Dear design office,

We build sack-handling equipment and sell it through dealers to feed mills, seed merchants and cement stores. They ask for a hand-guided, air-powered lifting arm on a wheeled base, so that one person can take sacks off a pallet and stack them without bending. We expect to sell 300 a year.

Everyday sacks weigh 25 to 50 kg and are up to 400 mm wide, but the rating must be 200 kg. Shop lines give 0.7 MPa, which should lift at least 130 kg anywhere; for the full rating users can turn up to 0.9 MPa. Hoses end in the European 7.2 mm coupling. Halls are dry and dusty, and we want no electrics. Expect 400 sacks a shift.

The arm must serve everything from 1.0 m to 2.7 m from its centre, all the way round, from a pallet deck at 150 mm to a stack 1,400 mm high. Beams hang at 2.9 m. What stands on the floor must fit within 1.3 m square. Two people should be able to roll the machine to another place. Empty, it may weigh 250 kg at most, for the dealers' tail lifts. Users can set flush M16 anchors in the floor, good for 20 kN pull each.

If the air fails or a hose bursts, the load must not drop, and a hanging sack must never be let go, whatever the operator does with the controls.

We aim at a works cost of 2,000 euros. We are a steel fabricator: there is no money for moulds or casting patterns at this volume, and our mill takes nothing longer than 800 mm. Dealers install and repair with hand tools, so wearing parts should be ones they can buy locally.

Regards,
Purchasing and product manager

## Design

**Two hundred kilos, three metres out**

The reach governs everything. I expect the gripper to weigh about 36 kg, so 236 kg hangs from the tip. With links of 1,600 mm to an elbow, 266 mm to a boom pivot and 1,320 mm of boom, the tip stands 3,186 mm out when level. The load puts 236 × 9.81 × 3.186 = 7.4 kN m on the column, and the arm's own weight brings that to about 8.2 kN m.

A machine of 250 kg can't hold that by weight. Over castors about 0.41 m from the centre it would need 8.2 / 0.41 = 20 kN, or two tonnes. Filling the permitted 1.3 m square would still leave well over a tonne. So the base is a light tube grid, and the floor holds it: four M16 studs on its centre lines, 425 mm from the middle. The worst stud takes 8.2 / 0.85 = 9.6 kN.

**Boom and hoist share the height**

The sack must rise 1,250 mm. A single hanging cylinder with that stroke, under a level arm, would put the tip at about 3,050 mm, through the beams. A boom alone moves on an arc: at 28° down it pushes the sack 53 mm outward for each 100 mm of rise, against its neighbours. I use both. A hoist of 500 mm stroke lifts straight up, and the boom swings from 29.6° down to 17.3° up. A second bar to keep the gripper upright would add pivots and cost; hung from a rod end, it finds plumb by itself.

The boom cylinder stands on the elbow frame, 408 mm under the pivot, and pushes 636 mm along the boom. Its lever is 406 mm at the bottom and only 307 mm at the top, so the top decides. There the load, gripper and boom ask 2,970 N m. A 125 mm bore at 0.9 MPa gives 11,045 N × 0.307 m = 3,390 N m. A 100 mm bore would give 2,170 N m and fail. The price of the changing lever is that the boom stalls only at about 360 kg at the very bottom, which puts 12.4 kN m on the column and 15 kN on a stud. I size the structure for that.

The hoist pulls on its rod side. An 80 mm bore with a 25 mm rod has 4,536 mm², so about 2,290 N needs 0.50 MPa. A 63 mm bore with a 20 mm rod would need 0.82 MPa, with less than a tenth left for friction. A reducer set to 0.6 MPa stalls it at about 245 kg.

**Column, swing and elbow**

The column is 160 × 4 tube in S355: 12.4 kN m over 74,600 mm³ is 166 MPa, or about 185 MPa across the air tube's hole, whose edge may yield a little at a stall. A 114 mm tube with that wall would reach 337 MPa against a yield of 355. Eight M10 bolts on a 310 mm circle hold its foot at up to 20 kN each. Four gussets back the flange, which as a bare 12 mm plate would yield.

A hub on a short spindle can't take this moment alone. Rollers on a post under the arm press on the column 287 mm below the hub's bearings, so a stall gives 12.4 / 0.287 = 43 kN, or 25 kN on each side at ±30°. A bent elbow shifts load to one side, an estimated 30 kN. Two track rollers a side, 37 kN static each, carry it. They would roll grooves into structural tube, so their track is a ring of quenched and tempered C45. Welded in, it couldn't be renewed with hand tools; it slides over the column's head on to a welded seat, and four M6 screws hold it. With the elbow bent one side lifts off, and the 42CrMo4 spindle then sees an estimated 2.5 kN m: 155 MPa at 55 mm diameter and an 18.5 mm bore.

The arm is 60 × 80 × 6 tube. A bent elbow twists it with 3.7 kN m, which gives 77 MPa and about 2.5° over its length; a 4 mm wall would give 3.4°. That tilt tries to swing the elbow with some 90 N m. A brake costs money. Plain composite bushes on a 35 mm pin, 122 mm apart, carry about 31 kN each, and at a friction of 0.1 they resist with 0.1 × 2 × 31 kN × 17.5 mm = 109 N m. Rolling bearings would let it drift. The margin is thin and must be tested. At a friction of 0.08 a full load already drifts (87 N m), so the elbow needs an adjustable friction brake. That need is missed: the brake's torque, lining and spring have to be worked out. Rubber buffers stop the elbow at ±156°.

The boom is 50 × 50 × 4 tube. Its worst section, at the cylinder's lugs, sees 2,315 N × 0.684 m = 1.58 kN m, about 160 MPa. A 40 mm tube would pass yield at a stall.

**Holding a sack, and not letting go**

Two curved jaws swing under the sack from both sides. Half the load on a lip 98 mm inboard of its shaft opens the jaw with 96 N m; a 63 mm cylinder at 0.9 MPa shuts it with 212 N m. Open, the lips stand about 445 mm apart.

Each lifting cylinder has a pilot-operated non-return valve screwed into its port, and in use only "down" opens it. The jaw cylinders have their own. A small tube from the hoist's chamber works a valve that blocks the opening line above 0.085 MPa, so a hanging sack keeps the jaws shut wherever the lever stands. The exception is the very bottom, about 70 mm over the floor: there the hoist rests on its end stop, its chamber empties and the jaws can open. A burst of the small tube does the same at any height.

Air enters through the coupler plug, a non-return valve, a venting shut-off and a filter-regulator, climbs inside the column and leaves by a rotary union, so the arm turns without end. An 8 mm polyurethane tube follows the arm in three clips, loops over the elbow, runs through the boom and reaches two hand valves at the handle. Loops behind the hoist pay out as it descends.

**Making 300 with saw, laser and lathe**

At this volume I keep to sawn and bent tube, laser-cut and bent plate and turned parts, MIG welded; castings are out. Welding pulls bearing seats out of true, and the arm is too long for the mill. So hub and elbow sleeve each get a short saddle of the arm's tube, are bored with it on, and are then welded to the arm on mandrels. The column's head and the frame's two rails are bored in the same way, as short weldments, and the track's seat is turned on the head. Cylinders, valves, bearings, rod ends, castors and shoulder screws are catalogue parts.

The base and column go together first, the track is screwed on, and sacks are laid on the grid before the arm is lowered over the spindle. Its nut sets the taper bearings, and eccentric roller sleeves level the arm. The swing's plunger goes in after that, and must come out before the arm is lifted off, as it reaches in under the track. The frame slides over the elbow sleeve and its pin screws in from below. Boom, cylinder and bench-built gripper follow, on shoulder screws. Bushes press out. The gripper's cover has eight screws, but lifts off over the hoist only on a bench, with the tubes, hand valves and upper fittings removed.

**Against the brief**

- 200 kg: met by calculation at 0.9 MPa; the boom needs about 0.8 MPa at the top.
- 130 kg on 0.7 MPa: met; at the top the boom asks 0.56 MPa for it, and 0.63 MPa for 150 kg, which runs anywhere.
- Reach 1.0 to 2.7 m: met, 0.66 m folded and 3.01 m with the boom at its lowest. All round: met.
- 150 to 1,400 mm: met; the shut lips travel from about 70 to 1,610 mm.
- Beams at 2.9 m: met, 2.55 m with the boom raised.
- 1.3 m square: 1.14 m as drawn, with the castor pedals turned outward; still to be shown is that the wider castors need no more than the 80 mm left a side.
- 250 kg: met as drawn, on estimates of 164 to 189 kg, to be weighed. Brake, dampers and wider castors must fit in the 61 kg left.
- Sacks 400 mm wide: to be tested. The open lips pass over them, but the shut jaws are only 310 mm across inside, so the sack must gather. If it won't, the jaws must be made wider inside.
- Anchors 20 kN: met, 15 kN at a stall.
- 7.2 mm coupling and no electrics: met.
- Dusty halls: not shown. The track rollers are sealed, but the elbow bushes, the rod ends and the gap round the rotary union are open; their seals have to be worked out.
- No moulds or patterns, 800 mm on the mill: met; no weldment to be bored is longer than 310 mm, and longer tubes are only sawn and drilled.
- Hand tools and local wearing parts: met for rollers, valves and cylinders, and for the roller track, which comes off upwards once the arm is lifted away; any local lathe can turn a new one.
- Air failure: the valves provide for it; to be tested. I expect the load to settle 20 to 60 mm. If the small tube from the hoist's chamber bursts, the hoist sinks on at about 7 mm/s: missed there, until a spring-loaded valve replaces that tube.
- Grip: missed at the very bottom, where a hanging sack can be let go, and anywhere once the small tube bursts; otherwise to be tested. The sack's pull on the hoist must block the opening line by a spring-loaded valve, not by that tube; its setting has to be worked out.
- 400 sacks a shift: to be tested, the elbow bushes and roller track first. The fatigue life of the welds and of the column's air hole is still to be calculated.
- Rolling by two people: to be tested, and only with ten 50 kg sacks on the grid.
- 2,000 euros: not costed, which must be done before release. Stock tube and the single boom serve it; brake, pins and dampers work against it.

Some weak spots stay open. Swing and elbow are free in use, so the base must never stand bare. For moving, two spring plungers lock the arm folded; loose, it could swing out over the people who roll it. A push of 300 N at the elbow loads the swing's 8 mm pin with 300 × 1.6 / 0.08 = 6 kN, or 120 MPa in shear. Bending is worse: the plunger's thread stands 13 mm out of its lug, and 6 kN × 17 mm over some 250 mm³ gives about 410 MPa, which a common plunger may not bear. So the machine is pushed at the column, never by the arm; the swing needs a thicker plunger, and the lock has to be tested at that load. How wide the castors must stand to carry the locked arm without sacks has to be worked out. If a sack tears, trapped air throws the gripper up, by an estimated 230 mm with 50 kg and 550 mm with 200 kg; the operator must keep it at arm's length. An oil damper on each lifting cylinder must slow that rise. That need is missed: still open are its size and weight, and how the gripper can go on turning on the hoist's rod beside it. Boom and hoist share one valve and can't be moved separately. A hoist drawn fully in reads as loaded, so empty jaws shut there open only once it is let down.

The model that follows lacks the elbow's brake, the spring-loaded valve for the grip, the oil dampers, the thicker plunger, the dust seals and the wider castors, and I hold back its release until they are in.

design.py (build123d, millimetres) builds the pieces and their assembly, and ends with product, the parts list, where each made piece names the folder of its shop programs. Its other words: bodies: what moves as one, the first standing still; joins: how the copies of a body hold; joints: a tree, each at 0 in the pose drawn; stops: copies that meet at the end of a range; loops: pins that close a linkage; cables: drawn only; order: each copy with the way it comes from, and how far; show: about six seconds of the product at work; stands: false if it is held, hung or bolted down; mounted: what a wall, door or bench holds; carries: the load of its use; yearly: how many are made in a year; spec: the ratings, loads, sizes and flows of such a product; drives: what moves each axis; tools: tool points with their payload. Part 1 of 4:

FILE: design.py
"""Pneumatic sack manipulator: castored grid base, column, folding jib, lifting boom, hoist cylinder and clamshell gripper."""

from collections import namedtuple
from math import acos, atan2, cos, degrees, dist, hypot, pi, radians, sin, tan

from build123d import *


# ---- Pose, in degrees
SWING, ELBOW, DIP, HANG, YAW = -32, -112.5, 10, 1, 145

# ---- Stock
Tube = namedtuple("Tube", "w h wall r")
GRID_TUBE = Tube(40, 80, 2.5, 4)
CORE_TUBE, SHORT_TUBE = GRID_TUBE._replace(wall=4, r=6), GRID_TUBE._replace(wall=1.5, r=3)
ARM_TUBE = Tube(60, 80, 6, 9)
POST_TUBE = Tube(ARM_TUBE.w, 60, 4, 6)
BRACE_TUBE = Tube(40, 30, 3, 4.5)
FRAME_TUBE = Tube(60, 40, 4, 6)
STAY_TUBE = Tube(60, 30, 3, 4.5)
BOOM_TUBE = Tube(50, 50, 4, 5)
LUG_T = 8
EDGE, SMALL_EDGE = 0.5, 0.3  # lead-ins on turned edges
TIGHT = 0.02  # interference at bearing rings
VENT = 4  # in closed tubes
AIR_D, PILOT_D = 8, 4  # polyurethane air tube, 8 x 5 and 4 x 2.5
GROMMET_HOLE, PILOT_HOLE = 16, 10
G14, G14_PITCH, G18, G18_PITCH = 13.16, 1.337, 9.73, 0.907

# ---- Base
BASE = 1000
RAIL_W, RAIL_H, RAIL_T = 40, 80, 3
CROSS_PITCH, SHORT_PITCH = 140, 300
GRID = BASE - 2 * RAIL_W
SHORT_L = GRID / 2 - CROSS_PITCH - GRID_TUBE.w / 2
CROSS_L = (GRID - CORE_TUBE.w) / 2  # they meet the core bar under the column, where they bend least
CASTOR_H, CASTOR_WHEEL, CASTOR_TRAIL = 130, 100, 38
CASTOR_PLATE, CASTOR_HOLES, CASTOR_PEDAL = (100, 85, 5), (80, 60), (-60, 0, -27)
PAD_L, PAD_W, PAD_T, PAD_R, PAD_INSET = 102, 86, 8, 10, 2
CASTOR_AT = ((BASE - PAD_L) / 2 - PAD_INSET, (BASE - PAD_W) / 2 - PAD_INSET)
STUD_R, STUD_HOLE = 425, 18  # M16 floor studs drop through the bars from above, far from the castors
DECK = CASTOR_H + PAD_T + RAIL_H

# ---- Column; heights from here to the frame count from the column's top
FLANGE_D, FLANGE_T = 350, 12
FLANGE_BORE, CENTRE_BORE, FOOT_CIRCLE, FOOT_BOLTS = 145, 240, 310, 8
COLUMN_D, COLUMN_WALL, COLUMN_L = 160, 4, 1500
CAP_T = 15
GUSSET_W, GUSSET_H, GUSSET_T, GUSSET_LAND = 80, 220, 5, 10
FOOT = DECK + 2 * FLANGE_T
TOP = FOOT + COLUMN_L
AIR_SIDE, AIR_Z, AIR_OUT, INLET_Z = 108, 800, 125, 620  # air unit behind the column, over the flange
BRACKET_W, BRACKET_T, BONNET_D = 60, 4, 30

# ---- Swing bearing
Taper = namedtuple("Taper", "bore od width cup rollers lean cone")
HUB_BEARING = Taper(55, 80, 17, 14, 28, 12, 1.1)  # 32911
BoreClip = namedtuple("BoreClip", "t groove slot back lug hole")
HUB_CLIP = BoreClip(2.5, 83.5, 2.65, 7, 8.5, 3)  # DIN 472
HUB_D, HUB_Z = 90, (4, 130)
HUB_SEATS = (34, 90)
HUB_SEAL, HUB_SEAL_Z = (65, HUB_BEARING.od, 8), 7
SPINDLE_SEAT = HUB_BEARING.bore - 0.02  # g6: the cones slide on, and the nut sets them
SPINDLE_TOP, SPINDLE_BORE, SPINDLE_THREAD = 124, 18.5, 50
SPINDLE_COLLAR, SPINDLE_COLLAR_T, SPINDLE_FILLET = 72, 3, 5
CAP_SEAT, WEB_SEAT, SPINDLE_PRESS = 65, 35, 0.06  # the spindle is pressed into the cap and, behind the rollers, into the web
TAIL_D, TAIL_Z, TAIL_TIP = 55, (-65, -28), 3
UNION_THREAD, UNION_DEEP, FINE = 20, 18, 1.5
HUB_CAP_T, HUB_CAP_PLUG, HUB_CAP_HOLE = 3, 5, 30

# ---- Swing arm
ARM_L, ARM_Z = 1600, 84
ARM_UNDER, ARM_OVER = ARM_Z - ARM_TUBE.h / 2, ARM_Z + ARM_TUBE.h / 2
# The arm is too long for the mill: a short saddle of its tube is welded to each housing before that is bored
ARM_ENDS = (90, ARM_L - 70)
SADDLE_HORNS = (36, 12)  # from the hub's and the sleeve's axis
POST_X, POST_FOOT = 150, -250
STUB_X, STUB_END = 1320, ARM_L - 24
BRACE_FROM = (POST_X + POST_TUBE.h / 2, -222)
BRACE_TO = (STUB_X, ARM_UNDER - BRACE_TUBE.h / 2 - 0.5)
BRACE_L = dist(BRACE_FROM, BRACE_TO)
BRACE_RISE = degrees(atan2(BRACE_TO[1] - BRACE_FROM[1], BRACE_TO[0] - BRACE_FROM[0]))
ROLLER_BORE, ROLLER_D, ROLLER_H, ROLLER_SPREAD = 25, 52, 25, 30  # NUTR 25, two on each sleeve
ROLLER_HOLE, ROLLER_EAR = 12.2, 17
ECCENTRIC, COLLAR_D, COLLAR_T, HOOK_HOLE = 1.5, 40, 8, 4  # turning a sleeve sets its rollers on the column
TRACK_D, TRACK_SEAT, TRACK_SINK = 176, 163, 3.5  # the rollers' track is a ring, screwed to a seat that stands proud of the column
ROLLER_R = (TRACK_D + ROLLER_D) / 2
ROLLER_Z = POST_FOOT
COLLAR_Z = 2 * ROLLER_H
ROLLER_TOP = ROLLER_Z + COLLAR_Z + COLLAR_T
TRACK_L, TRACK_BORE, WEB_D, WEB_T = 90, 145, 146, 12
TRACK_Z, WEB_Z = [[ROLLER_Z + ROLLER_H + side * length / 2 for side in (-1, 1)] for length in (TRACK_L, WEB_T)]
CLIP_XS, CLIP_SCREW, CLIP_AXIS = (420, 840, 1260), 12.5, 6.3  # on top of the arm
BUFFER_X, BUFFER_D, BUFFER_H = ARM_L - 215, 30, 25
RIVET_NUT_D, RIVET_NUT_HEAD = 11, 1.5
LOCK_THREAD, LOCK_THREAD_L, LOCK_HOLE, LOCK_W = 16, 21, 9, 38  # spring plungers hold the arm folded while the machine is rolled
LOCK_SWING, LOCK_X, ELBOW_LOCK_Z = -20, 103, -10  # locked there, the folded arm's weight lies toward a castor

# ---- Elbow
Bush = namedtuple("Bush", "bore od length flange t")
ELBOW_PIN = 35
ELBOW_BUSH = Bush(ELBOW_PIN, 39, 26, 47, 2)  # their friction grows with the load and holds the elbow where it is put
SLEEVE_D, SLEEVE_Z = 60, (-5, 141)
BOSS_D, TOP_BOSS_Z, BOTTOM_BOSS_Z = 45, (SLEEVE_Z[1] + ELBOW_BUSH.t, 205), (-52, -8)  # the tap runs out under the stay
BOTTOM_BOSS_BORE = ELBOW_PIN + 0.2  # takes up what the welding jig leaves
BOSS_PLAIN, SET_SCREW, SET_SCREW_Z = 180, 5, 154
PIN_Z, PIN_HEX, PIN_HEX_L = (-74, 204), 36, 18
PIN_THREAD, PIN_SHANK_END = 24, 176

# ---- Elbow frame
TOP_RAIL_Z, BOTTOM_RAIL_Z, RAIL_TAIL = 188, -28, 27
UPRIGHT_X, UPRIGHT_TOP = 205, 402
UPRIGHT_BACK, UPRIGHT_FRONT = UPRIGHT_X - FRAME_TUBE.h / 2, UPRIGHT_X + FRAME_TUBE.h / 2
UPRIGHT_FOOT = BOTTOM_RAIL_Z + FRAME_TUBE.h / 2
STAY_X, STAY_ANGLE = 20, 45
STAY_L = (UPRIGHT_BACK - STAY_X) / cos(radians(STAY_ANGLE))
LID_T = 3
PIVOT_X, PIVOT_Z, PIVOT_D, CHEEK_H, CHEEK_T = 266, 380, 16, 50, 10
RAM_FOOT_X, RAM_PIN, FOOT_LUG_H, FOOT_GAP = PIVOT_X, 25, 50, 69.8
FOOT_PLATE = (62, 102)  # shuts the bottom rail and carries the foot lugs
PIN_PLAY, SIDE_PLAY = 0.2, 0.3

# ---- Boom
BOOM_L, BOOM_TAIL, BOOM_NOSE = 1320, 24, 26
LUG_X, LUG_DROP, LUG_W, ROD_LUG_T, ROD_LUG_GAP = 636, 53, 50, 12, 25.8
PIVOT_SLEEVE_D, PIVOT_SLEEVE_L = 28, 57.4
PIVOT_BUSH = Bush(PIVOT_D, 18, 17, 24, 1)
NOTCH_D, NOTCH_XS = 38, (BOOM_L - 7, BOOM_L + 17)  # two drilled holes that run together
TUBE_ENTRIES, PILOT_EXIT = (110, 190), 84  # in the far wall
EYE_PIN, TIP_DROP, TIP_SPACER_D = 20, 3, 25  # the pin lies low, so that the eye clears the top wall

# ---- Cylinders and rod ends
Ram = namedtuple("Ram", "bore stroke rod thread thread_l cap cap_l ties tie piston nose nose_l out port port_pitch needle")
BOOM_RAM = Ram(125, 300, 25, 20, 40, 135, 22, 110, 12, 29, 55, 6, 11, G14, G14_PITCH, 0)  # compact series, body 81 + stroke
HOIST = Ram(80, 500, 25, 20, 40, 94, 33, 70, 10, 33, 47, 21, 35, 16.66, 1.337, 22)  # SC series, body 107 + stroke, G3/8 ports
RAM_SPIGOT, SQUEEZE = 4, 0.7
RAM_EYE, RAM_EYE_W, RAM_EYE_PLATE, RAM_EYE_SEAT = 50, 69.4, 20, 10  # swivel flange MP4 to ISO 15552, size 125
RodEnd = namedtuple("RodEnd", "bore ball wide eye thick reach shank flats thread_l")
ROD_END = RodEnd(EYE_PIN, 35, 25, 46, 18, 77, 27.5, 30, 33)
JAW_ROD_END = RodEnd(10, 19, 14, 28, 10.5, 48, 10, 0, 29)
JAW_BORE, JAW_STROKE, JAW_ROD, JAW_RAM_W, JAW_RAM_L, JAW_RAM_EYE, JAW_EYE_W = 63, 80, 16, 76, 129, 32, 20  # under the hood
JAW_RAM_WALL, JAW_PISTON, JAW_RAM_TIES = 15, 19, 56.5

# ---- Hood; heights count from its top
HOOD_L, HOOD_W, HOOD_H, HOOD_TOP, HOOD_SLOPE = 350, 290, 180, 240, 60
SIDE_T, FLOOR_T, COVER_T, COVER_R = 5, 6, 1.5, 1.5
KNEE = (HOOD_L - HOOD_TOP) / 2 * tan(radians(HOOD_SLOPE))
INSIDE_W, FLOOR_Z = HOOD_W - 2 * SIDE_T, FLOOR_T - HOOD_H
COVER_W = INSIDE_W - 1.5
COVER_LINE = [(-HOOD_L / 2, -KNEE), (-HOOD_TOP / 2, 0), (HOOD_TOP / 2, 0), (HOOD_L / 2, -KNEE)]
SLOT_Y, SLOT_W, SLOT_L = 85, 54, 85
HOIST_WINDOW, JAW_TUBE_HOLES = 100, [(-70, -18), (-70, 18)]
RELEASE_PILOT = 26  # from the release valve's line to its pilot port
PILOT_ENTRY = (JAW_TUBE_HOLES[1][0] - RELEASE_PILOT, JAW_TUBE_HOLES[1][1])
TAB_X, TAB_W, TAB_L, TAB_HOLE = 100, 22, 28, 17
SLOPE_SCREW = 14  # from the cover's lower edges
FLOOR_NOTCH, FLOOR_WINDOW, FLOOR_WINDOW_Y = (75, 200), (80, 50), 92
HANDLE_D, HANDLE_WALL, HANDLE_R = 20, 1.5, 55
HANDLE_END, HANDLE_X, HANDLE_LOW, HANDLE_HIGH = -70, -220, -75, 165
HANDLE_Y = (HOOD_W + HANDLE_D) / 2
BAR_D, BAR_Z, BAR_END, COPE_Y = 16, 35, HANDLE_Y - 7, HANDLE_Y - 0.25
PANEL_X, PANEL_W, PANEL_T, PANEL_R = -185, 170, 2, 2
PANEL_LINE = [(HANDLE_X + HANDLE_D / 2, HANDLE_HIGH + PANEL_T / 2), (PANEL_X, HANDLE_HIGH + PANEL_T / 2),
              (PANEL_X, BAR_Z - PANEL_T / 2), (HANDLE_X + BAR_D / 2, BAR_Z - PANEL_T / 2)]
VALVE_Y, VALVE_Z, VALVE_NECK, VALVE_SCREWS = 50, 130, 20, (-30, -74)
VALVE_W, VALVE_T, VALVE_HEAD, VALVE_L, LEVER_PIVOT = 35, 28, 36, 70, 4
VALVE_HOLE, VALVE_HOLES = 3.3, [(24.5, -25), (24.5, -81)]  # for mounting on its side
PORT_X, PORT_P, PORTS_OUT, PORTS_EXHAUST = 17, -53, (-43, -63), (-35, -71)  # the far ports

# ---- Jaws; their sizes count from the shaft, shut
SHAFT_X, SHAFT_D, SHAFT_L = 112, 20, 274
BLOCK_Y, BLOCK_H, BLOCK_BOLTS, BLOCK_FOOT = 118, 33.3, 95, 14  # UCP204, feet
SHAFT_Z = FLOOR_Z + BLOCK_H
JAW_T, JAW_R, JAW_W, JAW_SHOULDER, NECK_W, NECK_TAIL = 6, 10, 410, 300, 190, 12
JAW_PANELS = [(102, -67), (104, -116), (84, -159), (24, -174)]  # length and heading of neck, back, scoop and lip
JAW_HOLE, JAW_PITCH, JAW_ROWS, JAW_RELIEF = 42, 75, (4, 5), 10
SHOULDER_DROP, SHOULDER_R = 18, 10  # the shoulder's radius begins just clear of the first bend
LEVER_T, LEVER_Y, LEVER_R, LEVER_ANGLE, LEVER_HEAD, LEVER_BELLY = 10, -70, 84, 61, 15, (72, -20)
RIB_L, RIB_TOE = 92, 4
LEVER_PIN = (LEVER_R * cos(radians(LEVER_ANGLE)), LEVER_R * sin(radians(LEVER_ANGLE)))
JAW_RAM_Y = LEVER_Y - LEVER_T - JAW_ROD_END.wide / 2
ANCHOR, ANCHOR_SCREWS, ANCHOR_W, ANCHOR_T = (-128, -52), (22, 54), 30, 10  # the screws count from the pin
ANCHOR_D, ANCHOR_PIN, CLIP_GROOVE = 25, 16, (15.2, 1.1)
ANCHOR_L = INSIDE_W / 2 - ANCHOR_T + JAW_RAM_Y - JAW_EYE_W / 2 - 0.2
ANCHOR_GROOVE = ANCHOR_L + JAW_EYE_W + 0.4

UP = (Align.CENTER, Align.CENTER, Align.MIN)
DOWN = (Align.CENTER, Align.CENTER, Align.MAX)
ALONG_X, ALONG_Y = (0, 90, 0), (-90, 0, 0)
SIDES = (-1, 1)


# ---- Sketches that several pieces share

def tube_section(tube):
    with BuildSketch() as section:
        RectangleRounded(tube.w, tube.h, tube.r)
        RectangleRounded(tube.w - 2 * tube.wall, tube.h - 2 * tube.wall, tube.r - tube.wall, mode=Mode.SUBTRACT)
    return section.sketch


def stick(tube, start, end):
    """A length of tube along x."""
    with BuildPart() as length:
        extrude(Plane.YZ.offset(start) * tube_section(tube), amount=end - start)
    return length.part


def turned(outline):
    """A ring or shaft about z, from its half section of (radius, z)."""
    with BuildPart() as body:
        with BuildSketch(Plane.XZ):
            Polygon(*outline, align=None)
        revolve(axis=Axis.Z)
    return body.part


def ring(bore, outside, length, edge=EDGE):
    with BuildPart() as body:
        Cylinder(outside / 2, length, align=UP)
        Hole(bore / 2)
        if edge:
            chamfer(body.edges().filter_by(GeomType.CIRCLE), edge)
    return body.part


def step(point, length, heading):
    return (point[0] + length * cos(radians(heading)), point[1] + length * sin(radians(heading)))


def heading(a, b):
    return degrees(atan2(b[1] - a[1], b[0] - a[0]))


def bent_section(line, t, r):
    """Sheet whose outside follows the line in x and z, bending to the right."""
    ways = [heading(a, b) for a, b in zip(line, line[1:])]
    turns = [(a, (a - b) % 360) for a, b in zip(ways[:1] + ways, ways + ways[-1:])]
    inside = [step(p, t / cos(radians(turn / 2)), way - turn / 2 - 90) for p, (way, turn) in zip(line, turns)]
    with BuildSketch(Plane.XZ) as section:
        with BuildLine():
            FilletPolyline(*line, radius=r + t)
            FilletPolyline(*inside, radius=r)
            Line(line[0], inside[0])
            Line(line[-1], inside[-1])
        make_face()
    return section.sketch


def panel(a, b):
    """The outer face of a bent piece from a to b: its x runs from a, its z points out."""
    way = radians(heading(a, b))
    return Plane((a[0], 0, a[1]), x_dir=(cos(way), 0, sin(way)), z_dir=(-sin(way), 0, cos(way)))


def hexagon(flats, z=0):
    with BuildSketch(Plane.XY.offset(z)) as section:
        RegularPolygon(flats / 2, 6, major_radius=False)
    return section.sketch


def grid(dx, dy):
    return [(sx * dx / 2, sy * dy / 2) for sx in SIDES for sy in SIDES]


# ---- Base

def make_base_rail():
    with BuildPart() as rail:
        with BuildSketch(Plane.YZ):
            Rectangle(RAIL_H, RAIL_W, align=(Align.CENTER, Align.MIN))
            with Locations((0, RAIL_T)):
                Rectangle(RAIL_H - 2 * RAIL_T, RAIL_W, align=(Align.CENTER, Align.MIN), mode=Mode.SUBTRACT)
        extrude(amount=BASE / 2, both=True)
        with BuildSketch(Plane.XZ):  # mitres
            Polygon((-GRID / 2, 0), (GRID / 2, 0), (BASE / 2, RAIL_W), (-BASE / 2, RAIL_W), align=None)
        extrude(amount=RAIL_H, both=True, mode=Mode.INTERSECT)
    return rail.part


CORE_STUDS, CROSS_STUD = (-STUD_R, STUD_R), STUD_R - (GRID - CROSS_L) / 2


def stud_bar(tube, length, studs):
    """The studs' holes pass both walls, and vent it."""
    with BuildPart() as bar:
        add(stick(tube, -length / 2, length / 2))
        with Locations(*[(x, 0) for x in studs]):
            Hole(STUD_HOLE / 2)
    return bar.part


def make_cross_bar():
    return stud_bar(GRID_TUBE, CROSS_L, [CROSS_STUD])


def make_short_bar():
    with BuildPart() as bar:
        add(stick(SHORT_TUBE, -SHORT_L / 2, SHORT_L / 2))
        Cylinder(VENT / 2, SHORT_TUBE.h, align=DOWN, mode=Mode.SUBTRACT)
    return bar.part


def make_core_bar():
    """One length from rail to rail: it takes the column's moment across the cross bars."""
    return stud_bar(CORE_TUBE, GRID, CORE_STUDS)


def make_castor_pad():
    with BuildPart() as pad:
        with BuildSketch():
            RectangleRounded(PAD_L, PAD_W, PAD_R)
        extrude(amount=PAD_T)
        with Locations(*grid(*CASTOR_HOLES)):
            Hole(8 / 2)  # M8
    return pad.part


FOOT_HOLES = [step((0, 0), FOOT_CIRCLE / 2, 360 * (k + 0.5) / FOOT_BOLTS) for k in range(FOOT_BOLTS)]


def foot_disc(bore, hole):
    with BuildPart() as disc:
        Cylinder(FLANGE_D / 2, FLANGE_T, align=UP)
        Hole(bore / 2)
        with Locations(*FOOT_HOLES):
            Hole(hole / 2)
    return disc.part


def make_centre_plate():
    return foot_disc(CENTRE_BORE, 10)  # M10


# ---- Column

def make_foot_flange():
    return foot_disc(FLANGE_BORE, 12)


def make_column_tube():
    with BuildPart() as tube:
        Cylinder(COLUMN_D / 2, COLUMN_L + TRACK_Z[0], align=UP)
        Hole(COLUMN_D / 2 - COLUMN_WALL)
        with Locations((0, 0, INLET_Z)):
            Cylinder(GROMMET_HOLE / 2, COLUMN_D, rotation=ALONG_X, align=UP, mode=Mode.SUBTRACT)
        with Locations(Rot(0, 0, LOCK_SWING - AIR_SIDE) * Pos(0, 0, COLUMN_L + SWING_LOCK_Z) * Rot(*ALONG_X)):
            Cylinder(LOCK_HOLE / 2, COLUMN_D, align=UP, mode=Mode.SUBTRACT)
    return tube.part


def make_gusset():
    with BuildPart() as gusset:
        with BuildSketch():  # the heel is cut back for the column's weld
            Polygon((GUSSET_LAND, 0), (GUSSET_W, 0), (GUSSET_W, GUSSET_LAND), (GUSSET_LAND / 2, GUSSET_H),
                    (0, GUSSET_H), (0, GUSSET_LAND), align=None)
        extrude(amount=GUSSET_T)
    return gusset.part


TRACK_SCREWS = [Rot(0, 0, 90 * k) * Pos(TRACK_D / 2, 0, TRACK_Z[1] - 8) * Rot(*ALONG_X) for k in range(4)]  # above the rollers


def make_track_seat():
    (low, high), r, seat, bore = TRACK_Z, TRACK_SEAT / 2, WEB_D / 2, TRACK_BORE / 2
    with BuildPart() as body:
        add(turned([(seat + EDGE, low), (r, low), (r, high), (bore, high), (bore, WEB_Z[1]), (seat, WEB_Z[1]), (seat, low + EDGE)]))
        with Locations(*TRACK_SCREWS):
            Hole(6 / 2, 18)  # M6
    return body.part


def make_track_ring():
    """Slides over the column's head, so that a worn one can be changed."""
    with BuildPart() as track:
        with Locations((0, 0, TRACK_Z[0])):
            add(ring(TRACK_SEAT + 0.05, TRACK_D, TRACK_L))
        with Locations(*TRACK_SCREWS):
            Hole(6.6 / 2, 10)
            Hole(12 / 2, TRACK_SINK)
    return track.part


def make_spindle_web():
    """Backs the track, and holds the spindle's tail in the middle of it."""
    return ring(WEB_SEAT, WEB_D - 0.3, WEB_T, edge=0)


HEAD_L = -CAP_T - TRACK_Z[1]


def make_head_tube():
    return ring(COLUMN_D - 2 * COLUMN_WALL, COLUMN_D, HEAD_L, edge=0)


def make_column_cap():
    return ring(CAP_SEAT, COLUMN_D, CAP_T, edge=0)


CONE_Z, SPINDLE_NUT_Z = HUB_SEATS[0] - HUB_BEARING.width, HUB_SEATS[1] + HUB_BEARING.width
SPINDLE_RELIEF = (SPINDLE_NUT_Z - 2, 3.15, 47.6)  # from, width, diameter
SPINDLE_FOOT = WEB_Z[0] - TAIL_TIP
SPINDLE_TAIL = [  # diameter and height, from the foot to the collar
    (WEB_SEAT - 1, SPINDLE_FOOT), (WEB_SEAT + SPINDLE_PRESS, WEB_Z[0]), (WEB_SEAT + SPINDLE_PRESS, WEB_Z[1] + TAIL_TIP),
    (TAIL_D, TAIL_Z[0]), (TAIL_D, TAIL_Z[1]), (CAP_SEAT + SPINDLE_PRESS, -CAP_T), (CAP_SEAT + SPINDLE_PRESS, 0), (SPINDLE_COLLAR, 0)]


def make_spindle():
    """With the elbow bent it takes up to 2.5 kN m, 155 MPa at the fillet; nothing is welded to it."""
    (relief, wide, root), seat, thread, bore = SPINDLE_RELIEF, SPINDLE_SEAT / 2, SPINDLE_THREAD / 2, SPINDLE_BORE / 2
    with BuildPart() as spindle:
        with BuildSketch(Plane.XZ):
            Polygon((bore, SPINDLE_FOOT), *[(d / 2, z) for d, z in SPINDLE_TAIL],
                    (SPINDLE_COLLAR / 2, SPINDLE_COLLAR_T), (seat, SPINDLE_COLLAR_T), (seat, relief - 2), (seat - 1, relief),
                    (root / 2, relief), (root / 2, relief + wide), (thread, relief + wide),
                    (thread, SPINDLE_TOP - 1.2), (thread - 1.2, SPINDLE_TOP),  # M50 x 1.5
                    (UNION_THREAD / 2, SPINDLE_TOP), (UNION_THREAD / 2, SPINDLE_TOP - UNION_DEEP),  # M20 x 1.5
                    (bore, SPINDLE_TOP - UNION_DEEP), align=None)
            fillet(vertices().sort_by_distance((seat, SPINDLE_COLLAR_T))[0], SPINDLE_FILLET)
        revolve(axis=Axis.Z)
    return spindle.part


SEAL_RING_BORE, SEAL_RING_RIM = HUB_BEARING.bore + 0.05, 2 * SPINDLE_COLLAR_T


def make_seal_ring():
    """Bridges the spindle's fillet, carries the lower cone and gives the seal its land."""
    low, bore, land, rim = SPINDLE_COLLAR_T, SEAL_RING_BORE / 2, HUB_SEAL[0] / 2, SPINDLE_COLLAR / 2
    return turned([(bore + SPINDLE_FILLET, low), (rim, low), (rim, SEAL_RING_RIM), (land, SEAL_RING_RIM), (land, CONE_Z - 2),
                   (land - 1, CONE_Z), (bore, CONE_Z), (bore, low + SPINDLE_FILLET)])


def make_air_bracket():
    with BuildPart() as bracket:
        with BuildSketch() as plate:
            Rectangle(AIR_OUT + BRACKET_W / 2, BRACKET_W, align=(Align.MIN, Align.CENTER))
            fillet(plate.vertices().group_by(Axis.X)[-1], 12)
            Circle(COLUMN_D / 2, mode=Mode.SUBTRACT)
            with Locations((AIR_OUT, 0)):
                Circle(BONNET_D / 2 + 0.5, mode=Mode.SUBTRACT)
        extrude(amount=BRACKET_T)
    return bracket.part


# ---- Swing arm

HUB_BORE, HUB_LEAD = HUB_BEARING.od - TIGHT, 1
HUB_GROOVES = (HUB_SEATS[0] + HUB_CLIP.t - HUB_CLIP.slot, HUB_SEATS[1] - HUB_CLIP.t)  # lower edges; the cups stop on the circlips


def bearing_housing(outside, bore, ends, lead):
    """A thick tube, bored straight through for two bearings."""
    (low, high), r, inner = ends, outside / 2, bore / 2
    return turned([(inner + lead, low), (r - EDGE, low), (r, low + EDGE), (r, high - EDGE), (r - EDGE, high),
                   (inner + lead, high), (inner, high - lead), (inner, low + lead)])


def make_hub():
    with BuildPart() as hub:
        add(bearing_housing(HUB_D, HUB_BORE, HUB_Z, HUB_LEAD))
        with Locations(*[(0, 0, z) for z in HUB_GROOVES]):
            Cylinder(HUB_CLIP.groove / 2, HUB_CLIP.slot, align=UP, mode=Mode.SUBTRACT)
    return hub.part


def make_elbow_sleeve():
    return bearing_housing(SLEEVE_D, ELBOW_BUSH.od, SLEEVE_Z, ELBOW_BUSH.t)


Plug = namedtuple("Plug", "hole fit deep rim t")
HUB_CAP = Plug(HUB_CAP_HOLE, HUB_BEARING.od + 0.06, HUB_CAP_PLUG, HUB_D, HUB_CAP_T)


def flanged_plug(p):
    """Pressed into a housing's upper end until its rim lies on z = 0."""
    plug, rim, hole = p.fit / 2, p.rim / 2, p.hole / 2
    return turned([(hole, -p.deep), (plug - 1, -p.deep), (plug, 1 - p.deep), (plug, 0), (rim, 0),
                   (rim, p.t - 1), (rim - 1, p.t), (hole, p.t)])


def make_hub_cap():
    return flanged_plug(HUB_CAP)


def make_arm_tube():
    with BuildPart() as tube:
        add(stick(ARM_TUBE, *ARM_ENDS))
        with Locations(*[(x, CLIP_SCREW) for x in CLIP_XS]):
            Cylinder(5 / 2, ARM_TUBE.h, align=UP, mode=Mode.SUBTRACT)  # M5
        with Locations((BUFFER_X, 0)):
            Cylinder(RIVET_NUT_D / 2, 2 * ARM_TUBE.w, rotation=ALONG_Y, mode=Mode.SUBTRACT)
    return tube.part


HUB_SADDLE, SLEEVE_SADDLE = (HUB_D, SADDLE_HORNS[0], ARM_ENDS[0]), (SLEEVE_D, SADDLE_HORNS[1], ARM_L - ARM_ENDS[1])


def saddle(d, horns, back):
    """Carries the arm's tube on to the round of a housing."""
    with BuildPart() as end:
        add(stick(ARM_TUBE, horns, back))
        Hole(d / 2)
    return end.part


def make_hub_saddle():
    return saddle(*HUB_SADDLE)


def make_sleeve_saddle():
    return saddle(*SLEEVE_SADDLE)


STUB_VENT = STUB_X + 60


def make_arm_stub():
    with BuildPart() as stub:
        add(stick(BRACE_TUBE, STUB_X, STUB_END))
        with Locations((ARM_L, 0)):
            Hole(SLEEVE_D / 2)
        with Locations((STUB_VENT, 0)):
            Cylinder(LOCK_HOLE / 2, BRACE_TUBE.h, align=DOWN, mode=Mode.SUBTRACT)  # also takes the elbow's lock
    return stub.part


def make_post():
    return stick(POST_TUBE, 0, ARM_UNDER - POST_FOOT)


def bevelled(tube, length, start, end):
    """A tube whose ends lean by these angles, the top toward +x."""
    with BuildPart() as member:
        add(stick(tube, -tube.h, length + tube.h))
        split(bisect_by=Plane((0, 0, 0), z_dir=(cos(radians(start)), 0, -sin(radians(start)))), keep=Keep.TOP)
        split(bisect_by=Plane((length, 0, 0), z_dir=(cos(radians(end)), 0, -sin(radians(end)))), keep=Keep.BOTTOM)
    return member.part


def make_brace():
    return bevelled(BRACE_TUBE, BRACE_L, BRACE_RISE, BRACE_RISE)


ROLLERS = [step((0, 0), ROLLER_R, side * ROLLER_SPREAD) for side in SIDES]
SLEEVE_TURNS = [side * (ROLLER_SPREAD - 90) for side in SIDES]  # in the middle of their setting
ROLLER_BOLTS = [step(centre, ECCENTRIC, turn) for centre, turn in zip(ROLLERS, SLEEVE_TURNS)]


def roller_plate(reach):
    """Two ears for the rollers, running back to the post."""
    (x, y), half = ROLLER_BOLTS[1], POST_TUBE.w / 2 + 8
    with BuildSketch() as plate:
        Polygon((x - ROLLER_EAR, -y - ROLLER_EAR), (x + ROLLER_EAR, -y - ROLLER_EAR), (POST_X, -half), (reach, -half),
                (reach, half), (POST_X, half), (x + ROLLER_EAR, y + ROLLER_EAR), (x - ROLLER_EAR, y + ROLLER_EAR), align=None)
        fillet(plate.vertices().group_by(Axis.X)[0], ROLLER_EAR - 1)
        Circle(TRACK_D / 2 + 6, mode=Mode.SUBTRACT)
        with Locations(*ROLLER_BOLTS):
            Circle(ROLLER_HOLE / 2, mode=Mode.SUBTRACT)
    return plate.sketch


def make_lower_roller_plate():
    with BuildPart() as plate:
        extrude(roller_plate(POST_X + POST_TUBE.h / 2 + 6), amount=LUG_T, dir=(0, 0, 1))
        with Locations((POST_X, 0)):
            Hole(LUG_T / 2)  # vents the post
    return plate.part


def make_upper_roller_plate():
    with BuildPart() as plate:
        extrude(roller_plate(POST_X + 15), amount=LUG_T, dir=(0, 0, 1))
        with BuildSketch():
            with Locations((POST_X, 0)):
                RectangleRounded(POST_TUBE.h + 0.4, POST_TUBE.w + 0.4, POST_TUBE.r)
        extrude(amount=LUG_T, mode=Mode.SUBTRACT)
    return plate.part


ROLLER_SEAT, HOOK_DEEP = ROLLER_BORE - 0.02, 6
HOOK_TURNS = range(45, 360, 90)


def make_roller_sleeve():
    """It stops short of the lower plate, so that the bolt clamps through the rollers' inner rings."""
    r, collar, top = ROLLER_SEAT / 2, COLLAR_D / 2, COLLAR_Z + COLLAR_T
    with BuildPart() as sleeve:
        add(turned([(0, EDGE), (r - 1, EDGE), (r, EDGE + 1), (r, COLLAR_Z), (collar, COLLAR_Z),
                    (collar, top - EDGE), (collar - EDGE, top), (0, top)]))
        with Locations((ECCENTRIC, 0)):
            Hole(ROLLER_HOLE / 2)
        with Locations(*[Rot(0, 0, turn) * Pos(collar, 0, COLLAR_Z + COLLAR_T / 2) * Rot(*ALONG_X) for turn in HOOK_TURNS]):
            Hole(HOOK_HOLE / 2, HOOK_DEEP)  # for a pin spanner
    return sleeve.part


# ---- Elbow frame

BOSS_HOLE = BOSS_D + 0.3
TOP_RAIL_END, BOTTOM_RAIL_END = UPRIGHT_BACK, UPRIGHT_FRONT


def frame_rail(end):
    with BuildPart() as rail:
        add(stick(FRAME_TUBE, -RAIL_TAIL, end))
        Hole(BOSS_HOLE / 2)
    return rail.part


def make_top_rail():
    return frame_rail(TOP_RAIL_END)


def make_bottom_rail():
    return frame_rail(BOTTOM_RAIL_END)


def make_upright():
    return stick(FRAME_TUBE, 0, UPRIGHT_TOP - UPRIGHT_FOOT)


def make_stay():
    return bevelled(STAY_TUBE, STAY_L, STAY_ANGLE - 90, STAY_ANGLE)


def make_tube_lid():
    with BuildPart() as lid:
        with BuildSketch():
            RectangleRounded(FRAME_TUBE.h, FRAME_TUBE.w, FRAME_TUBE.r)
        extrude(amount=LID_T)
        Hole(VENT / 2)
    return lid.part


def make_top_boss():
    (low, high), r, seat = TOP_BOSS_Z, BOSS_D / 2, ELBOW_PIN / 2
    with BuildPart() as boss:
        add(turned([(seat + EDGE, low), (r - EDGE, low), (r, low + EDGE), (r, high - EDGE), (r - EDGE, high), (PIN_THREAD / 2, high),
                    (PIN_THREAD / 2, BOSS_PLAIN), (seat, BOSS_PLAIN), (seat, low + EDGE)]))  # M24 x 1.5
        with Locations((0, 0, SET_SCREW_Z)):
            Cylinder(SET_SCREW / 2, BOSS_D, rotation=(0, -90, 0), align=UP, mode=Mode.SUBTRACT)  # M5
    return boss.part


def make_bottom_boss():
    with BuildPart() as boss:
        with Locations((0, 0, BOTTOM_BOSS_Z[0])):
            add(ring(BOTTOM_BOSS_BORE, BOSS_D, BOTTOM_BOSS_Z[1] - BOTTOM_BOSS_Z[0]))
    return boss.part


PIN_JOURNAL, PIN_NOSE = ELBOW_PIN - 0.04, 3  # f7
PIN_RELIEF, PIN_UNDERCUT = (PIN_SHANK_END, 3.15, 21.6), (BOTTOM_BOSS_Z[0], 3.15, 34.4)  # from, width, diameter


def make_elbow_pin():
    """Screwed in until its head meets the bottom boss, it ties the two rails; the bushes run on it."""
    (low, high), r, head, thread = PIN_Z, PIN_JOURNAL / 2, BOSS_D / 2, PIN_THREAD / 2
    (relief, wide, root), (shoulder, _, neck) = PIN_RELIEF, PIN_UNDERCUT
    with BuildPart() as pin:
        add(turned([
            (0, low), (head - PIN_NOSE, low), (head, low + PIN_NOSE), (head, shoulder),
            (neck / 2, shoulder), (neck / 2, shoulder + wide), (r, shoulder + wide), (r, relief - 3), (r - 1, relief),
            (root / 2, relief), (root / 2, relief + wide), (thread, relief + wide),
            (thread, high - 1.2), (thread - 1.2, high), (0, high)]))  # M24 x 1.5
        with BuildSketch(Plane.XY.offset(low)):
            Circle(BOSS_D)
            RegularPolygon(PIN_HEX / 2, 6, major_radius=False, mode=Mode.SUBTRACT)
        extrude(amount=PIN_HEX_L, mode=Mode.SUBTRACT)
    return pin.part


def lug(reach, width, t, hole):
    """A round-nosed plate, its pin at the origin and its root at -x."""
    with BuildPart() as plate:
        with BuildSketch():
            Rectangle(reach, width, align=(Align.MAX, Align.CENTER))
            Circle(width / 2)
        extrude(amount=t)
        Hole(hole / 2)
    return plate.part


def make_cheek():
    return lug(PIVOT_X - UPRIGHT_BACK - FRAME_TUBE.r, CHEEK_H, CHEEK_T, PIVOT_D)


def make_foot_plate():
    with BuildPart() as plate:
        with BuildSketch():
            RectangleRounded(*FOOT_PLATE, 4)
        extrude(amount=LUG_T)
        Hole(LUG_T / 2)  # vents the rail
    return plate.part


def make_foot_lug():
    return lug(RAM_FOOT_X - UPRIGHT_FRONT - LUG_T, FOOT_LUG_H, CHEEK_T, RAM_PIN)


BUFFER_EDGE = (ARM_L - BUFFER_X - BUFFER_D / 2, ARM_TUBE.w / 2 + RIVET_NUT_HEAD + BUFFER_H)
FOLD = 90 + degrees(acos(FRAME_TUBE.w / 2 / hypot(*BUFFER_EDGE))) - heading((0, 0), BUFFER_EDGE)  # where the upright meets a buffer
ELBOW_LOCK = step((0, 0), ARM_L - STUB_VENT, FOLD - 180)  # under the stub's hole when the arm is folded
LOCK_REACH = -ELBOW_LOCK[1] - FRAME_TUBE.w / 2
SWING_LOCK_Z = POST_FOOT - LUG_T - LOCK_REACH


def make_lock_lug():
    """One hangs from the lower roller plate, the other stands out from the upright."""
    return lug(LOCK_REACH, LOCK_W, LUG_T, LOCK_THREAD)  # M16 x 1.5


# ---- Boom

def make_boom_tube():
    with BuildPart() as tube:
        add(stick(BOOM_TUBE, -BOOM_TAIL, BOOM_L + BOOM_NOSE))
        Cylinder(PIVOT_SLEEVE_D / 2, 2 * BOOM_TUBE.w, rotation=ALONG_Y, mode=Mode.SUBTRACT)
        with Locations((BOOM_L, 0, -TIP_DROP)):
            Cylinder(EYE_PIN / 2, 2 * BOOM_TUBE.w, rotation=ALONG_Y, mode=Mode.SUBTRACT)
        with Locations(*[(x, 0) for x in TUBE_ENTRIES]):
            Cylinder(GROMMET_HOLE / 2, BOOM_TUBE.w, rotation=ALONG_Y, align=DOWN, mode=Mode.SUBTRACT)
        with Locations((PILOT_EXIT, 0)):
            Cylinder(PILOT_HOLE / 2, BOOM_TUBE.w, rotation=ALONG_Y, align=DOWN, mode=Mode.SUBTRACT)
        with Locations(*[(x, 0) for x in NOTCH_XS]):  # the rod end hangs through this notch
            Cylinder(NOTCH_D / 2, BOOM_TUBE.h, align=DOWN, mode=Mode.SUBTRACT)
    return tube.part


def make_pivot_sleeve():
    return ring(PIVOT_BUSH.od, PIVOT_SLEEVE_D, PIVOT_SLEEVE_L)


def make_rod_lug():
    return lug(LUG_DROP - BOOM_TUBE.h / 2, LUG_W, ROD_LUG_T, EYE_PIN)


TIP_SPACER = (EYE_PIN + 0.5, TIP_SPACER_D, (BOOM_TUBE.w - 2 * BOOM_TUBE.wall - ROD_END.wide) / 2 - SIDE_PLAY)


def make_tip_spacer():
    return ring(*TIP_SPACER, edge=SMALL_EDGE)


# ---- Hood

def make_side_plate():
    with BuildPart() as side:
        with BuildSketch():
            Polygon((-HOOD_L / 2, -HOOD_H), (HOOD_L / 2, -HOOD_H), *COVER_LINE[::-1], align=None)
            fillet(vertices(), COVER_R + COVER_T)
        extrude(amount=SIDE_T)
        with Locations(*[(ANCHOR[0] + x, ANCHOR[1]) for x in ANCHOR_SCREWS]):
            Hole(9 / 2)
    return side.part


BLOCK_HOLES = [(x + s * BLOCK_BOLTS / 2, y) for x, y in grid(2 * SHAFT_X, 2 * BLOCK_Y) for s in SIDES]


def make_floor_plate():
    with BuildPart() as floor:
        with BuildSketch():
            Rectangle(HOOD_L, INSIDE_W)
            with Locations((-HOOD_L / 2, 0), (HOOD_L / 2, 0)):  # the jaws' necks swing through these
                RectangleRounded(2 * FLOOR_NOTCH[0], FLOOR_NOTCH[1], 12, mode=Mode.SUBTRACT)
            with Locations((0, -FLOOR_WINDOW_Y), (0, FLOOR_WINDOW_Y)):  # a hand reaches the jaw cylinders' fittings through these
                RectangleRounded(*FLOOR_WINDOW, 12, mode=Mode.SUBTRACT)
        extrude(amount=FLOOR_T)
        with Locations(*BLOCK_HOLES, *grid(HOIST.ties, HOIST.ties)):
            Hole(11 / 2)
    return floor.part


def make_cover_tab():
    with BuildPart() as tab:
        with BuildSketch() as plate:
            Rectangle(TAB_L, TAB_W, align=(Align.MIN, Align.CENTER))
            fillet(plate.vertices().group_by(Axis.X)[-1], 6)
        extrude(amount=FLOOR_T)
        with Locations((TAB_HOLE, 0)):
            Hole(6 / 2)  # M6
    return tab.part


SLOPE_SEAT = panel(*COVER_LINE[:2]).location * Pos(SLOPE_SCREW, 0, 0)
SEAT_ROW = [SLOPE_SEAT, Pos(-TAB_X, 0, 0), Pos(TAB_X, 0, 0), Rot(0, 0, 180) * SLOPE_SEAT * Rot(0, 0, 180)]  # on the cover's outside
COVER_SEATS = [Rot(0, 0, turn) * seat * Pos(0, TAB_HOLE - INSIDE_W / 2, 0) for turn in (0, 180) for seat in SEAT_ROW]


def make_cover():
    with BuildPart() as cover:
        extrude(bent_section(COVER_LINE, COVER_T, COVER_R), amount=COVER_W / 2, both=True)
        with BuildSketch():
            RectangleRounded(HOIST_WINDOW, HOIST_WINDOW, 8)
            with Locations(*JAW_TUBE_HOLES):
                Circle(GROMMET_HOLE / 2)
            with Locations(PILOT_ENTRY):
                Circle(PILOT_HOLE / 2)
        extrude(amount=-COVER_T, mode=Mode.SUBTRACT)
        with Locations(*COVER_SEATS):
            Cylinder(6.6 / 2, 4 * COVER_T, mode=Mode.SUBTRACT)
        for side in SIDES:  # a slot for each jaw's lever
            with BuildSketch(panel(*(COVER_LINE[:2] if side < 0 else COVER_LINE[2:]))):
                with Locations((dist(*COVER_LINE[:2]) * (side > 0), -side * SLOT_Y)):
                    RectangleRounded(2 * SLOT_L, SLOT_W, 3)
            extrude(amount=-COVER_T, mode=Mode.SUBTRACT)
    return cover.part


HANDLE_PATH = [(HANDLE_END, -HANDLE_Y, HANDLE_LOW), (HANDLE_X, -HANDLE_Y, HANDLE_LOW), (HANDLE_X, -HANDLE_Y, HANDLE_HIGH),
               (HANDLE_X, HANDLE_Y, HANDLE_HIGH), (HANDLE_X, HANDLE_Y, HANDLE_LOW), (HANDLE_END, HANDLE_Y, HANDLE_LOW)]


def make_handle():
    with BuildPart() as handle:
        with BuildLine() as path:
            FilletPolyline(*HANDLE_PATH, radius=HANDLE_R)
        with BuildSketch(Plane(HANDLE_PATH[0], z_dir=(-1, 0, 0))):
            Circle(HANDLE_D / 2)
            Circle(HANDLE_D / 2 - HANDLE_WALL, mode=Mode.SUBTRACT)
        sweep(path=path.wire())
    return handle.part


def make_handle_cap():
    with BuildPart() as cap:
        Cylinder(HANDLE_D / 2 - 0.5, LID_T, align=UP)
    return cap.part


def make_handle_bar():
    with BuildPart() as bar:
        Cylinder(BAR_D / 2, 2 * BAR_END, rotation=ALONG_X)
        Cylinder(BAR_D / 2 - HANDLE_WALL, 2 * BAR_END, rotation=ALONG_X, mode=Mode.SUBTRACT)
        with Locations((-COPE_Y, 0), (COPE_Y, 0)):  # coped to the handle
            Hole(HANDLE_D / 2)
    return bar.part


PANEL_HOLES = [(s * VALVE_Y, VALVE_Z + z, d) for s in SIDES for z, d in [(0, VALVE_NECK + 2), *[(z, 4.5) for z in VALVE_SCREWS]]]


def make_valve_plate():
    with BuildPart() as plate:
        extrude(bent_section(PANEL_LINE, PANEL_T, PANEL_R), amount=PANEL_W / 2, both=True)
        with BuildSketch(Plane.YZ.offset(PANEL_X)):
            for y, z, d in PANEL_HOLES:
                with Locations((y, z)):
                    Circle(d / 2)
        extrude(amount=-PANEL_T, mode=Mode.SUBTRACT)
    return plate.part


# ---- Jaws

JAW_LINE = [step(step((0, 0), SHAFT_D / 2 + JAW_T, JAW_PANELS[0][1] + 90), -NECK_TAIL, JAW_PANELS[0][1])]
for panel_length, panel_heading in JAW_PANELS:
    JAW_LINE.append(step(JAW_LINE[-1], panel_length, panel_heading))
JAW_TAPER_END = JAW_PANELS[1][0] - JAW_RELIEF


def jaw_holes(row):
    """Centres on the back (0) or the scoop (1), from that panel's upper corner."""
    return [(JAW_PANELS[row + 1][0] / 2, (k - (JAW_ROWS[row] - 1) / 2) * JAW_PITCH) for k in range(JAW_ROWS[row])]


def make_jaw_plate():
    with BuildPart() as jaw:
        extrude(bent_section(JAW_LINE, JAW_T, JAW_R), amount=JAW_W / 2, both=True)
        with BuildSketch(panel(*JAW_LINE[1:3]).offset(1)):  # neck and sloping shoulders
            Polygon((-JAW_W, NECK_W / 2), (SHOULDER_DROP, NECK_W / 2), (SHOULDER_DROP, JAW_SHOULDER / 2), (JAW_TAPER_END, JAW_W / 2),
                    (JAW_TAPER_END, JAW_W), (-JAW_W, JAW_W), align=None)
            fillet(vertices().sort_by_distance((SHOULDER_DROP, NECK_W / 2))[0], SHOULDER_R)
            mirror(about=Plane.XZ)
        extrude(amount=-JAW_W / 2, mode=Mode.SUBTRACT)
        for row in range(2):
            with BuildSketch(panel(*JAW_LINE[row + 1:row + 3])):
                with Locations(*jaw_holes(row)):
                    Circle(JAW_HOLE / 2)
            extrude(amount=-JAW_T, mode=Mode.SUBTRACT)
    return jaw.part


def make_jaw_shaft():
    with BuildPart() as shaft:
        Cylinder(SHAFT_D / 2, SHAFT_L)
        chamfer(shaft.edges().filter_by(GeomType.CIRCLE), 1)
    return shaft.part


def make_jaw_lever():
    """Welded along both sides and round its toe, which lies where the second bend stiffens the plate."""
    (_, neck), (_, back) = JAW_PANELS[:2]
    heel, toe = step(JAW_LINE[0], 4, neck), step(JAW_LINE[1], RIB_L, back)
    tip, crown = step(toe, RIB_TOE, back + 90), [step(LEVER_PIN, LEVER_HEAD, a) for a in (25, 90, 140)]
    with BuildPart() as lever:
        with BuildSketch():
            with BuildLine():
                Line(crown[2], heel)
                FilletPolyline(heel, JAW_LINE[1], toe, radius=JAW_R + JAW_T)
                Line(toe, tip)
                ThreePointArc(tip, LEVER_BELLY, crown[0])
                ThreePointArc(*crown)
            make_face()
        extrude(amount=LEVER_T, dir=(0, 0, 1))
        with Locations(LEVER_PIN):
            Hole((JAW_ROD_END.bore + PIN_PLAY) / 2)
    return lever.part


def make_anchor_pad():
    with BuildPart() as pad:
        with BuildSketch():
            SlotCenterPoint((ANCHOR_SCREWS[1] / 2, 0), (0, 0), ANCHOR_W)
        extrude(amount=ANCHOR_T)
        Hole((ANCHOR_PIN + 0.3) / 2)
        with Locations(*[(x, 0) for x in ANCHOR_SCREWS]):
            Hole(8 / 2)  # M8
    return pad.part


ANCHOR_JOURNAL, ANCHOR_Z = ANCHOR_PIN - 0.05, (4 - ANCHOR_T, ANCHOR_GROOVE + 4)


def make_anchor_pin():
    (low, high), r, pin, (root, wide) = ANCHOR_Z, ANCHOR_D / 2, ANCHOR_JOURNAL / 2, CLIP_GROOVE
    return turned([
        (0, low), (pin - EDGE, low), (pin, low + EDGE), (pin, 0), (r, 0), (r, ANCHOR_L - EDGE), (r - EDGE, ANCHOR_L), (pin, ANCHOR_L),
        (pin, ANCHOR_GROOVE), (root / 2, ANCHOR_GROOVE), (root / 2, ANCHOR_GROOVE + wide), (pin, ANCHOR_GROOVE + wide),
        (pin, high - 1), (pin - 1, high), (0, high)])


# ---- Bought: fasteners

HEXAGONS = {8: (13, 5.3, 6.8), 10: (16, 6.4, 8.4), 12: (18, 7.5, 10.8), 16: (24, 10, 14.8), 20: (30, 12.5, 18)}  # flats, head, nut
WASHERS = {10: (10.5, 20, 2), 12: (13, 24, 2.5), 16: (17, 30, 3)}
Shoulder = namedtuple("Shoulder", "thread pitch tail neck neck_l head head_h key")
SHOULDERS = {16: Shoulder(12, 1.75, 18, 9.57, 4, 24, 10, 8), 20: Shoulder(16, 2, 22, 13.23, 4.8, 30, 14, 10),
             25: Shoulder(20, 2.5, 27, 16.57, 5.6, 36, 16, 12)}  # ISO 7379
PIVOT_BOLT, FOOT_BOLT, EYE_BOLT = (PIVOT_D, 80), (RAM_PIN, 90), (EYE_PIN, 50)  # the shoulder's diameter and length


def hex_block(flats, height):
    r, edge = flats / 2, 0.06 * flats
    with BuildPart() as block:
        extrude(hexagon(flats), amount=height)
        add(turned([(0, 0), (r, 0), (1.2 * r, edge), (1.2 * r, height - edge), (r, height), (0, height)]), mode=Mode.INTERSECT)
    return block.part


def shank(d, length):
    return turned([(0, -length), (d / 2 - 0.6, -length), (d / 2, 0.6 - length), (d / 2, 0), (0, 0)])


def make_bolt(d, length):
    with BuildPart() as bolt:
        add(hex_block(*HEXAGONS[d][:2]))
        add(shank(d, length))
    return bolt.part


def make_shoulder_screw(d, length):
    """Its ground shoulder is drawn at the lower limit of h8; the nut seats on the shoulder's end and leaves the pivot free."""
    s, r = SHOULDERS[d], d / 2 - 0.015
    head, neck, thread, end = s.head / 2, s.neck / 2, s.thread / 2, -length - s.tail
    with BuildPart() as screw:
        add(turned([(0, s.head_h), (head - 1, s.head_h), (head, s.head_h - 1), (head, 0), (r - EDGE, 0), (r - EDGE, -2), (r, -2),
                    (r, EDGE - length), (r - EDGE, -length), (neck, -length), (neck, -length - s.neck_l), (thread, -length - s.neck_l),
                    (thread, end + 1), (thread - 1, end), (0, end)]))
        extrude(hexagon(s.key, s.head_h), amount=-0.6 * s.head_h, mode=Mode.SUBTRACT)
    return screw.part


def make_lock_nut(d):
    flats, _, height = HEXAGONS[d]
    with BuildPart() as nut:
        add(hex_block(flats, height))
        with Locations((0, 0, height)):
            Cone(0.47 * flats, 0.4 * flats, 0.3 * d, align=UP)
        Hole(d / 2)
    return nut.part

def make_thin_nut(d):
    with BuildPart() as nut:
        add(hex_block(HEXAGONS[d][0], d / 2))
        Hole(d / 2)
    return nut.part


def make_washer(d):
    return ring(*WASHERS[d], edge=0)


def make_screw(d, length, head, height, key, crown):
    """Button, pan or cap head, with its socket."""
    with BuildPart() as screw:
        Cylinder(head / 2, height, align=UP)
        fillet(screw.edges().sort_by(Axis.Z)[-1], crown)
        add(shank(d, length))
        extrude(hexagon(key, height), amount=-0.55 * height, mode=Mode.SUBTRACT)
    return screw.part


def make_set_screw(d):
    """As long as it is thick."""
    with BuildPart() as screw:
        add(shank(d, d))
        extrude(hexagon(d / 2), amount=-0.4 * d, mode=Mode.SUBTRACT)
    return screw.part


def make_rivet_nut():
    """M8, drawn before its neck is folded"""
    r = RIVET_NUT_D / 2
    return turned([(4.5, RIVET_NUT_HEAD), (8, RIVET_NUT_HEAD), (8, 0), (r, 0), (r, -18.6), (r - 0.4, -19), (4, -19), (4, -11), (4.5, -11)])


SPINDLE_NUT = (SPINDLE_THREAD, 70, 13)


def make_spindle_nut():
    with BuildPart() as nut:
        add(ring(*SPINDLE_NUT, edge=0))
        chamfer(nut.edges().filter_by(GeomType.CIRCLE).group_by(SortBy.RADIUS)[-1], 3)
        with PolarLocations(SPINDLE_NUT[1] / 2, 4):
            Box(5, 6, 30, mode=Mode.SUBTRACT)
    return nut.part


def make_circlip():
    with BuildPart() as clip:
        with BuildSketch():
            Circle(9.6)
            with Locations((-3.4, -8.8), (3.4, -8.8)):
                Circle(2)
                Circle(0.85, mode=Mode.SUBTRACT)
            Circle(CLIP_GROOVE[0] / 2, mode=Mode.SUBTRACT)
            Rectangle(3.3, 12, align=(Align.CENTER, Align.MAX), mode=Mode.SUBTRACT)
        extrude(amount=1)
    return clip.part


def make_bore_clip(c):
    r, gap = c.groove / 2, 3 * c.hole
    with BuildPart() as clip:
        with BuildSketch():
            Circle(r)
            with Locations((0, -0.2 * c.back)):
                Circle(r - 0.8 * c.back, mode=Mode.SUBTRACT)
            with Locations((0, c.lug - r)):
                Rectangle(gap + 4.5 * c.hole, c.lug, align=(Align.CENTER, Align.MAX))
            Circle(r, mode=Mode.INTERSECT)
            with Locations(*[(side * (gap / 2 + c.hole), c.lug - r - c.hole) for side in SIDES]):
                Circle(c.hole / 2, mode=Mode.SUBTRACT)
            Rectangle(gap, 2 * r, align=(Align.CENTER, Align.MAX), mode=Mode.SUBTRACT)
        extrude(amount=c.t)
    return clip.part


# ---- Bought: bearings and seals

def raceway(b, z, side):
    """Radius of a taper bearing's outer (1) or inner (-1) raceway; all cones meet on the axis."""
    apex = 0.47 * b.width - (b.bore + b.od) / 4 / tan(radians(b.lean))
    return (z - apex) * tan(radians(b.lean + side * b.cone))


def make_taper_cup(b):
    return turned([(raceway(b, 0, 1) + 0.04, 0), (b.od / 2 - 0.6, 0), (b.od / 2, 0.6), (b.od / 2, b.cup),
                   (raceway(b, b.cup, 1) + 0.04, b.cup)])


def make_taper_cone(b):
    low, high, mid = 0.13 * b.width, 0.81 * b.width, 0.47 * b.width
    small, large, half = raceway(b, low, -1) + 0.1, raceway(b, high, -1) + 0.1, tan(radians(b.cone))
    centre, long = (b.bore + b.od) / 4 / sin(radians(b.lean)), 0.62 * b.width
    with BuildPart() as cone:
        add(turned([(b.bore / 2, 0), (small + 0.6, 0), (small + 0.6, low), (small, low), (large, high), (large + 1.8, high),
                    (large + 1.8, b.width), (b.bore / 2 + 0.6, b.width), (b.bore / 2, b.width - 0.6)]))
        with Locations(*[Rot(0, 0, 360 * k / b.rollers) * Pos(raceway(b, mid, 0), 0, mid) * Rot(0, b.lean, 0) for k in range(b.rollers)]):
            Cone((centre - long / 2) * half, (centre + long / 2) * half, long)
    return cone.part


def make_lip_seal(shaft, outside, wide):
    r, o = shaft / 2, outside / 2
    return turned([(r + 1, 0), (o, 0), (o, wide - 0.6), (o - 0.6, wide), (o - 2, wide), (o - 2, 2), (r + 3, 2),
                   (r + 3, wide - 1), (r + 1, wide - 1), (r, wide - 2.5), (r, wide - 3.5)])


def make_roller_inner():
    r, rib, race = ROLLER_BORE / 2, 20.5, 17
    return turned([(r, 0), (rib, 0), (rib, 3), (race, 3), (race, ROLLER_H - 3), (rib, ROLLER_H - 3), (rib, ROLLER_H), (r, ROLLER_H)])
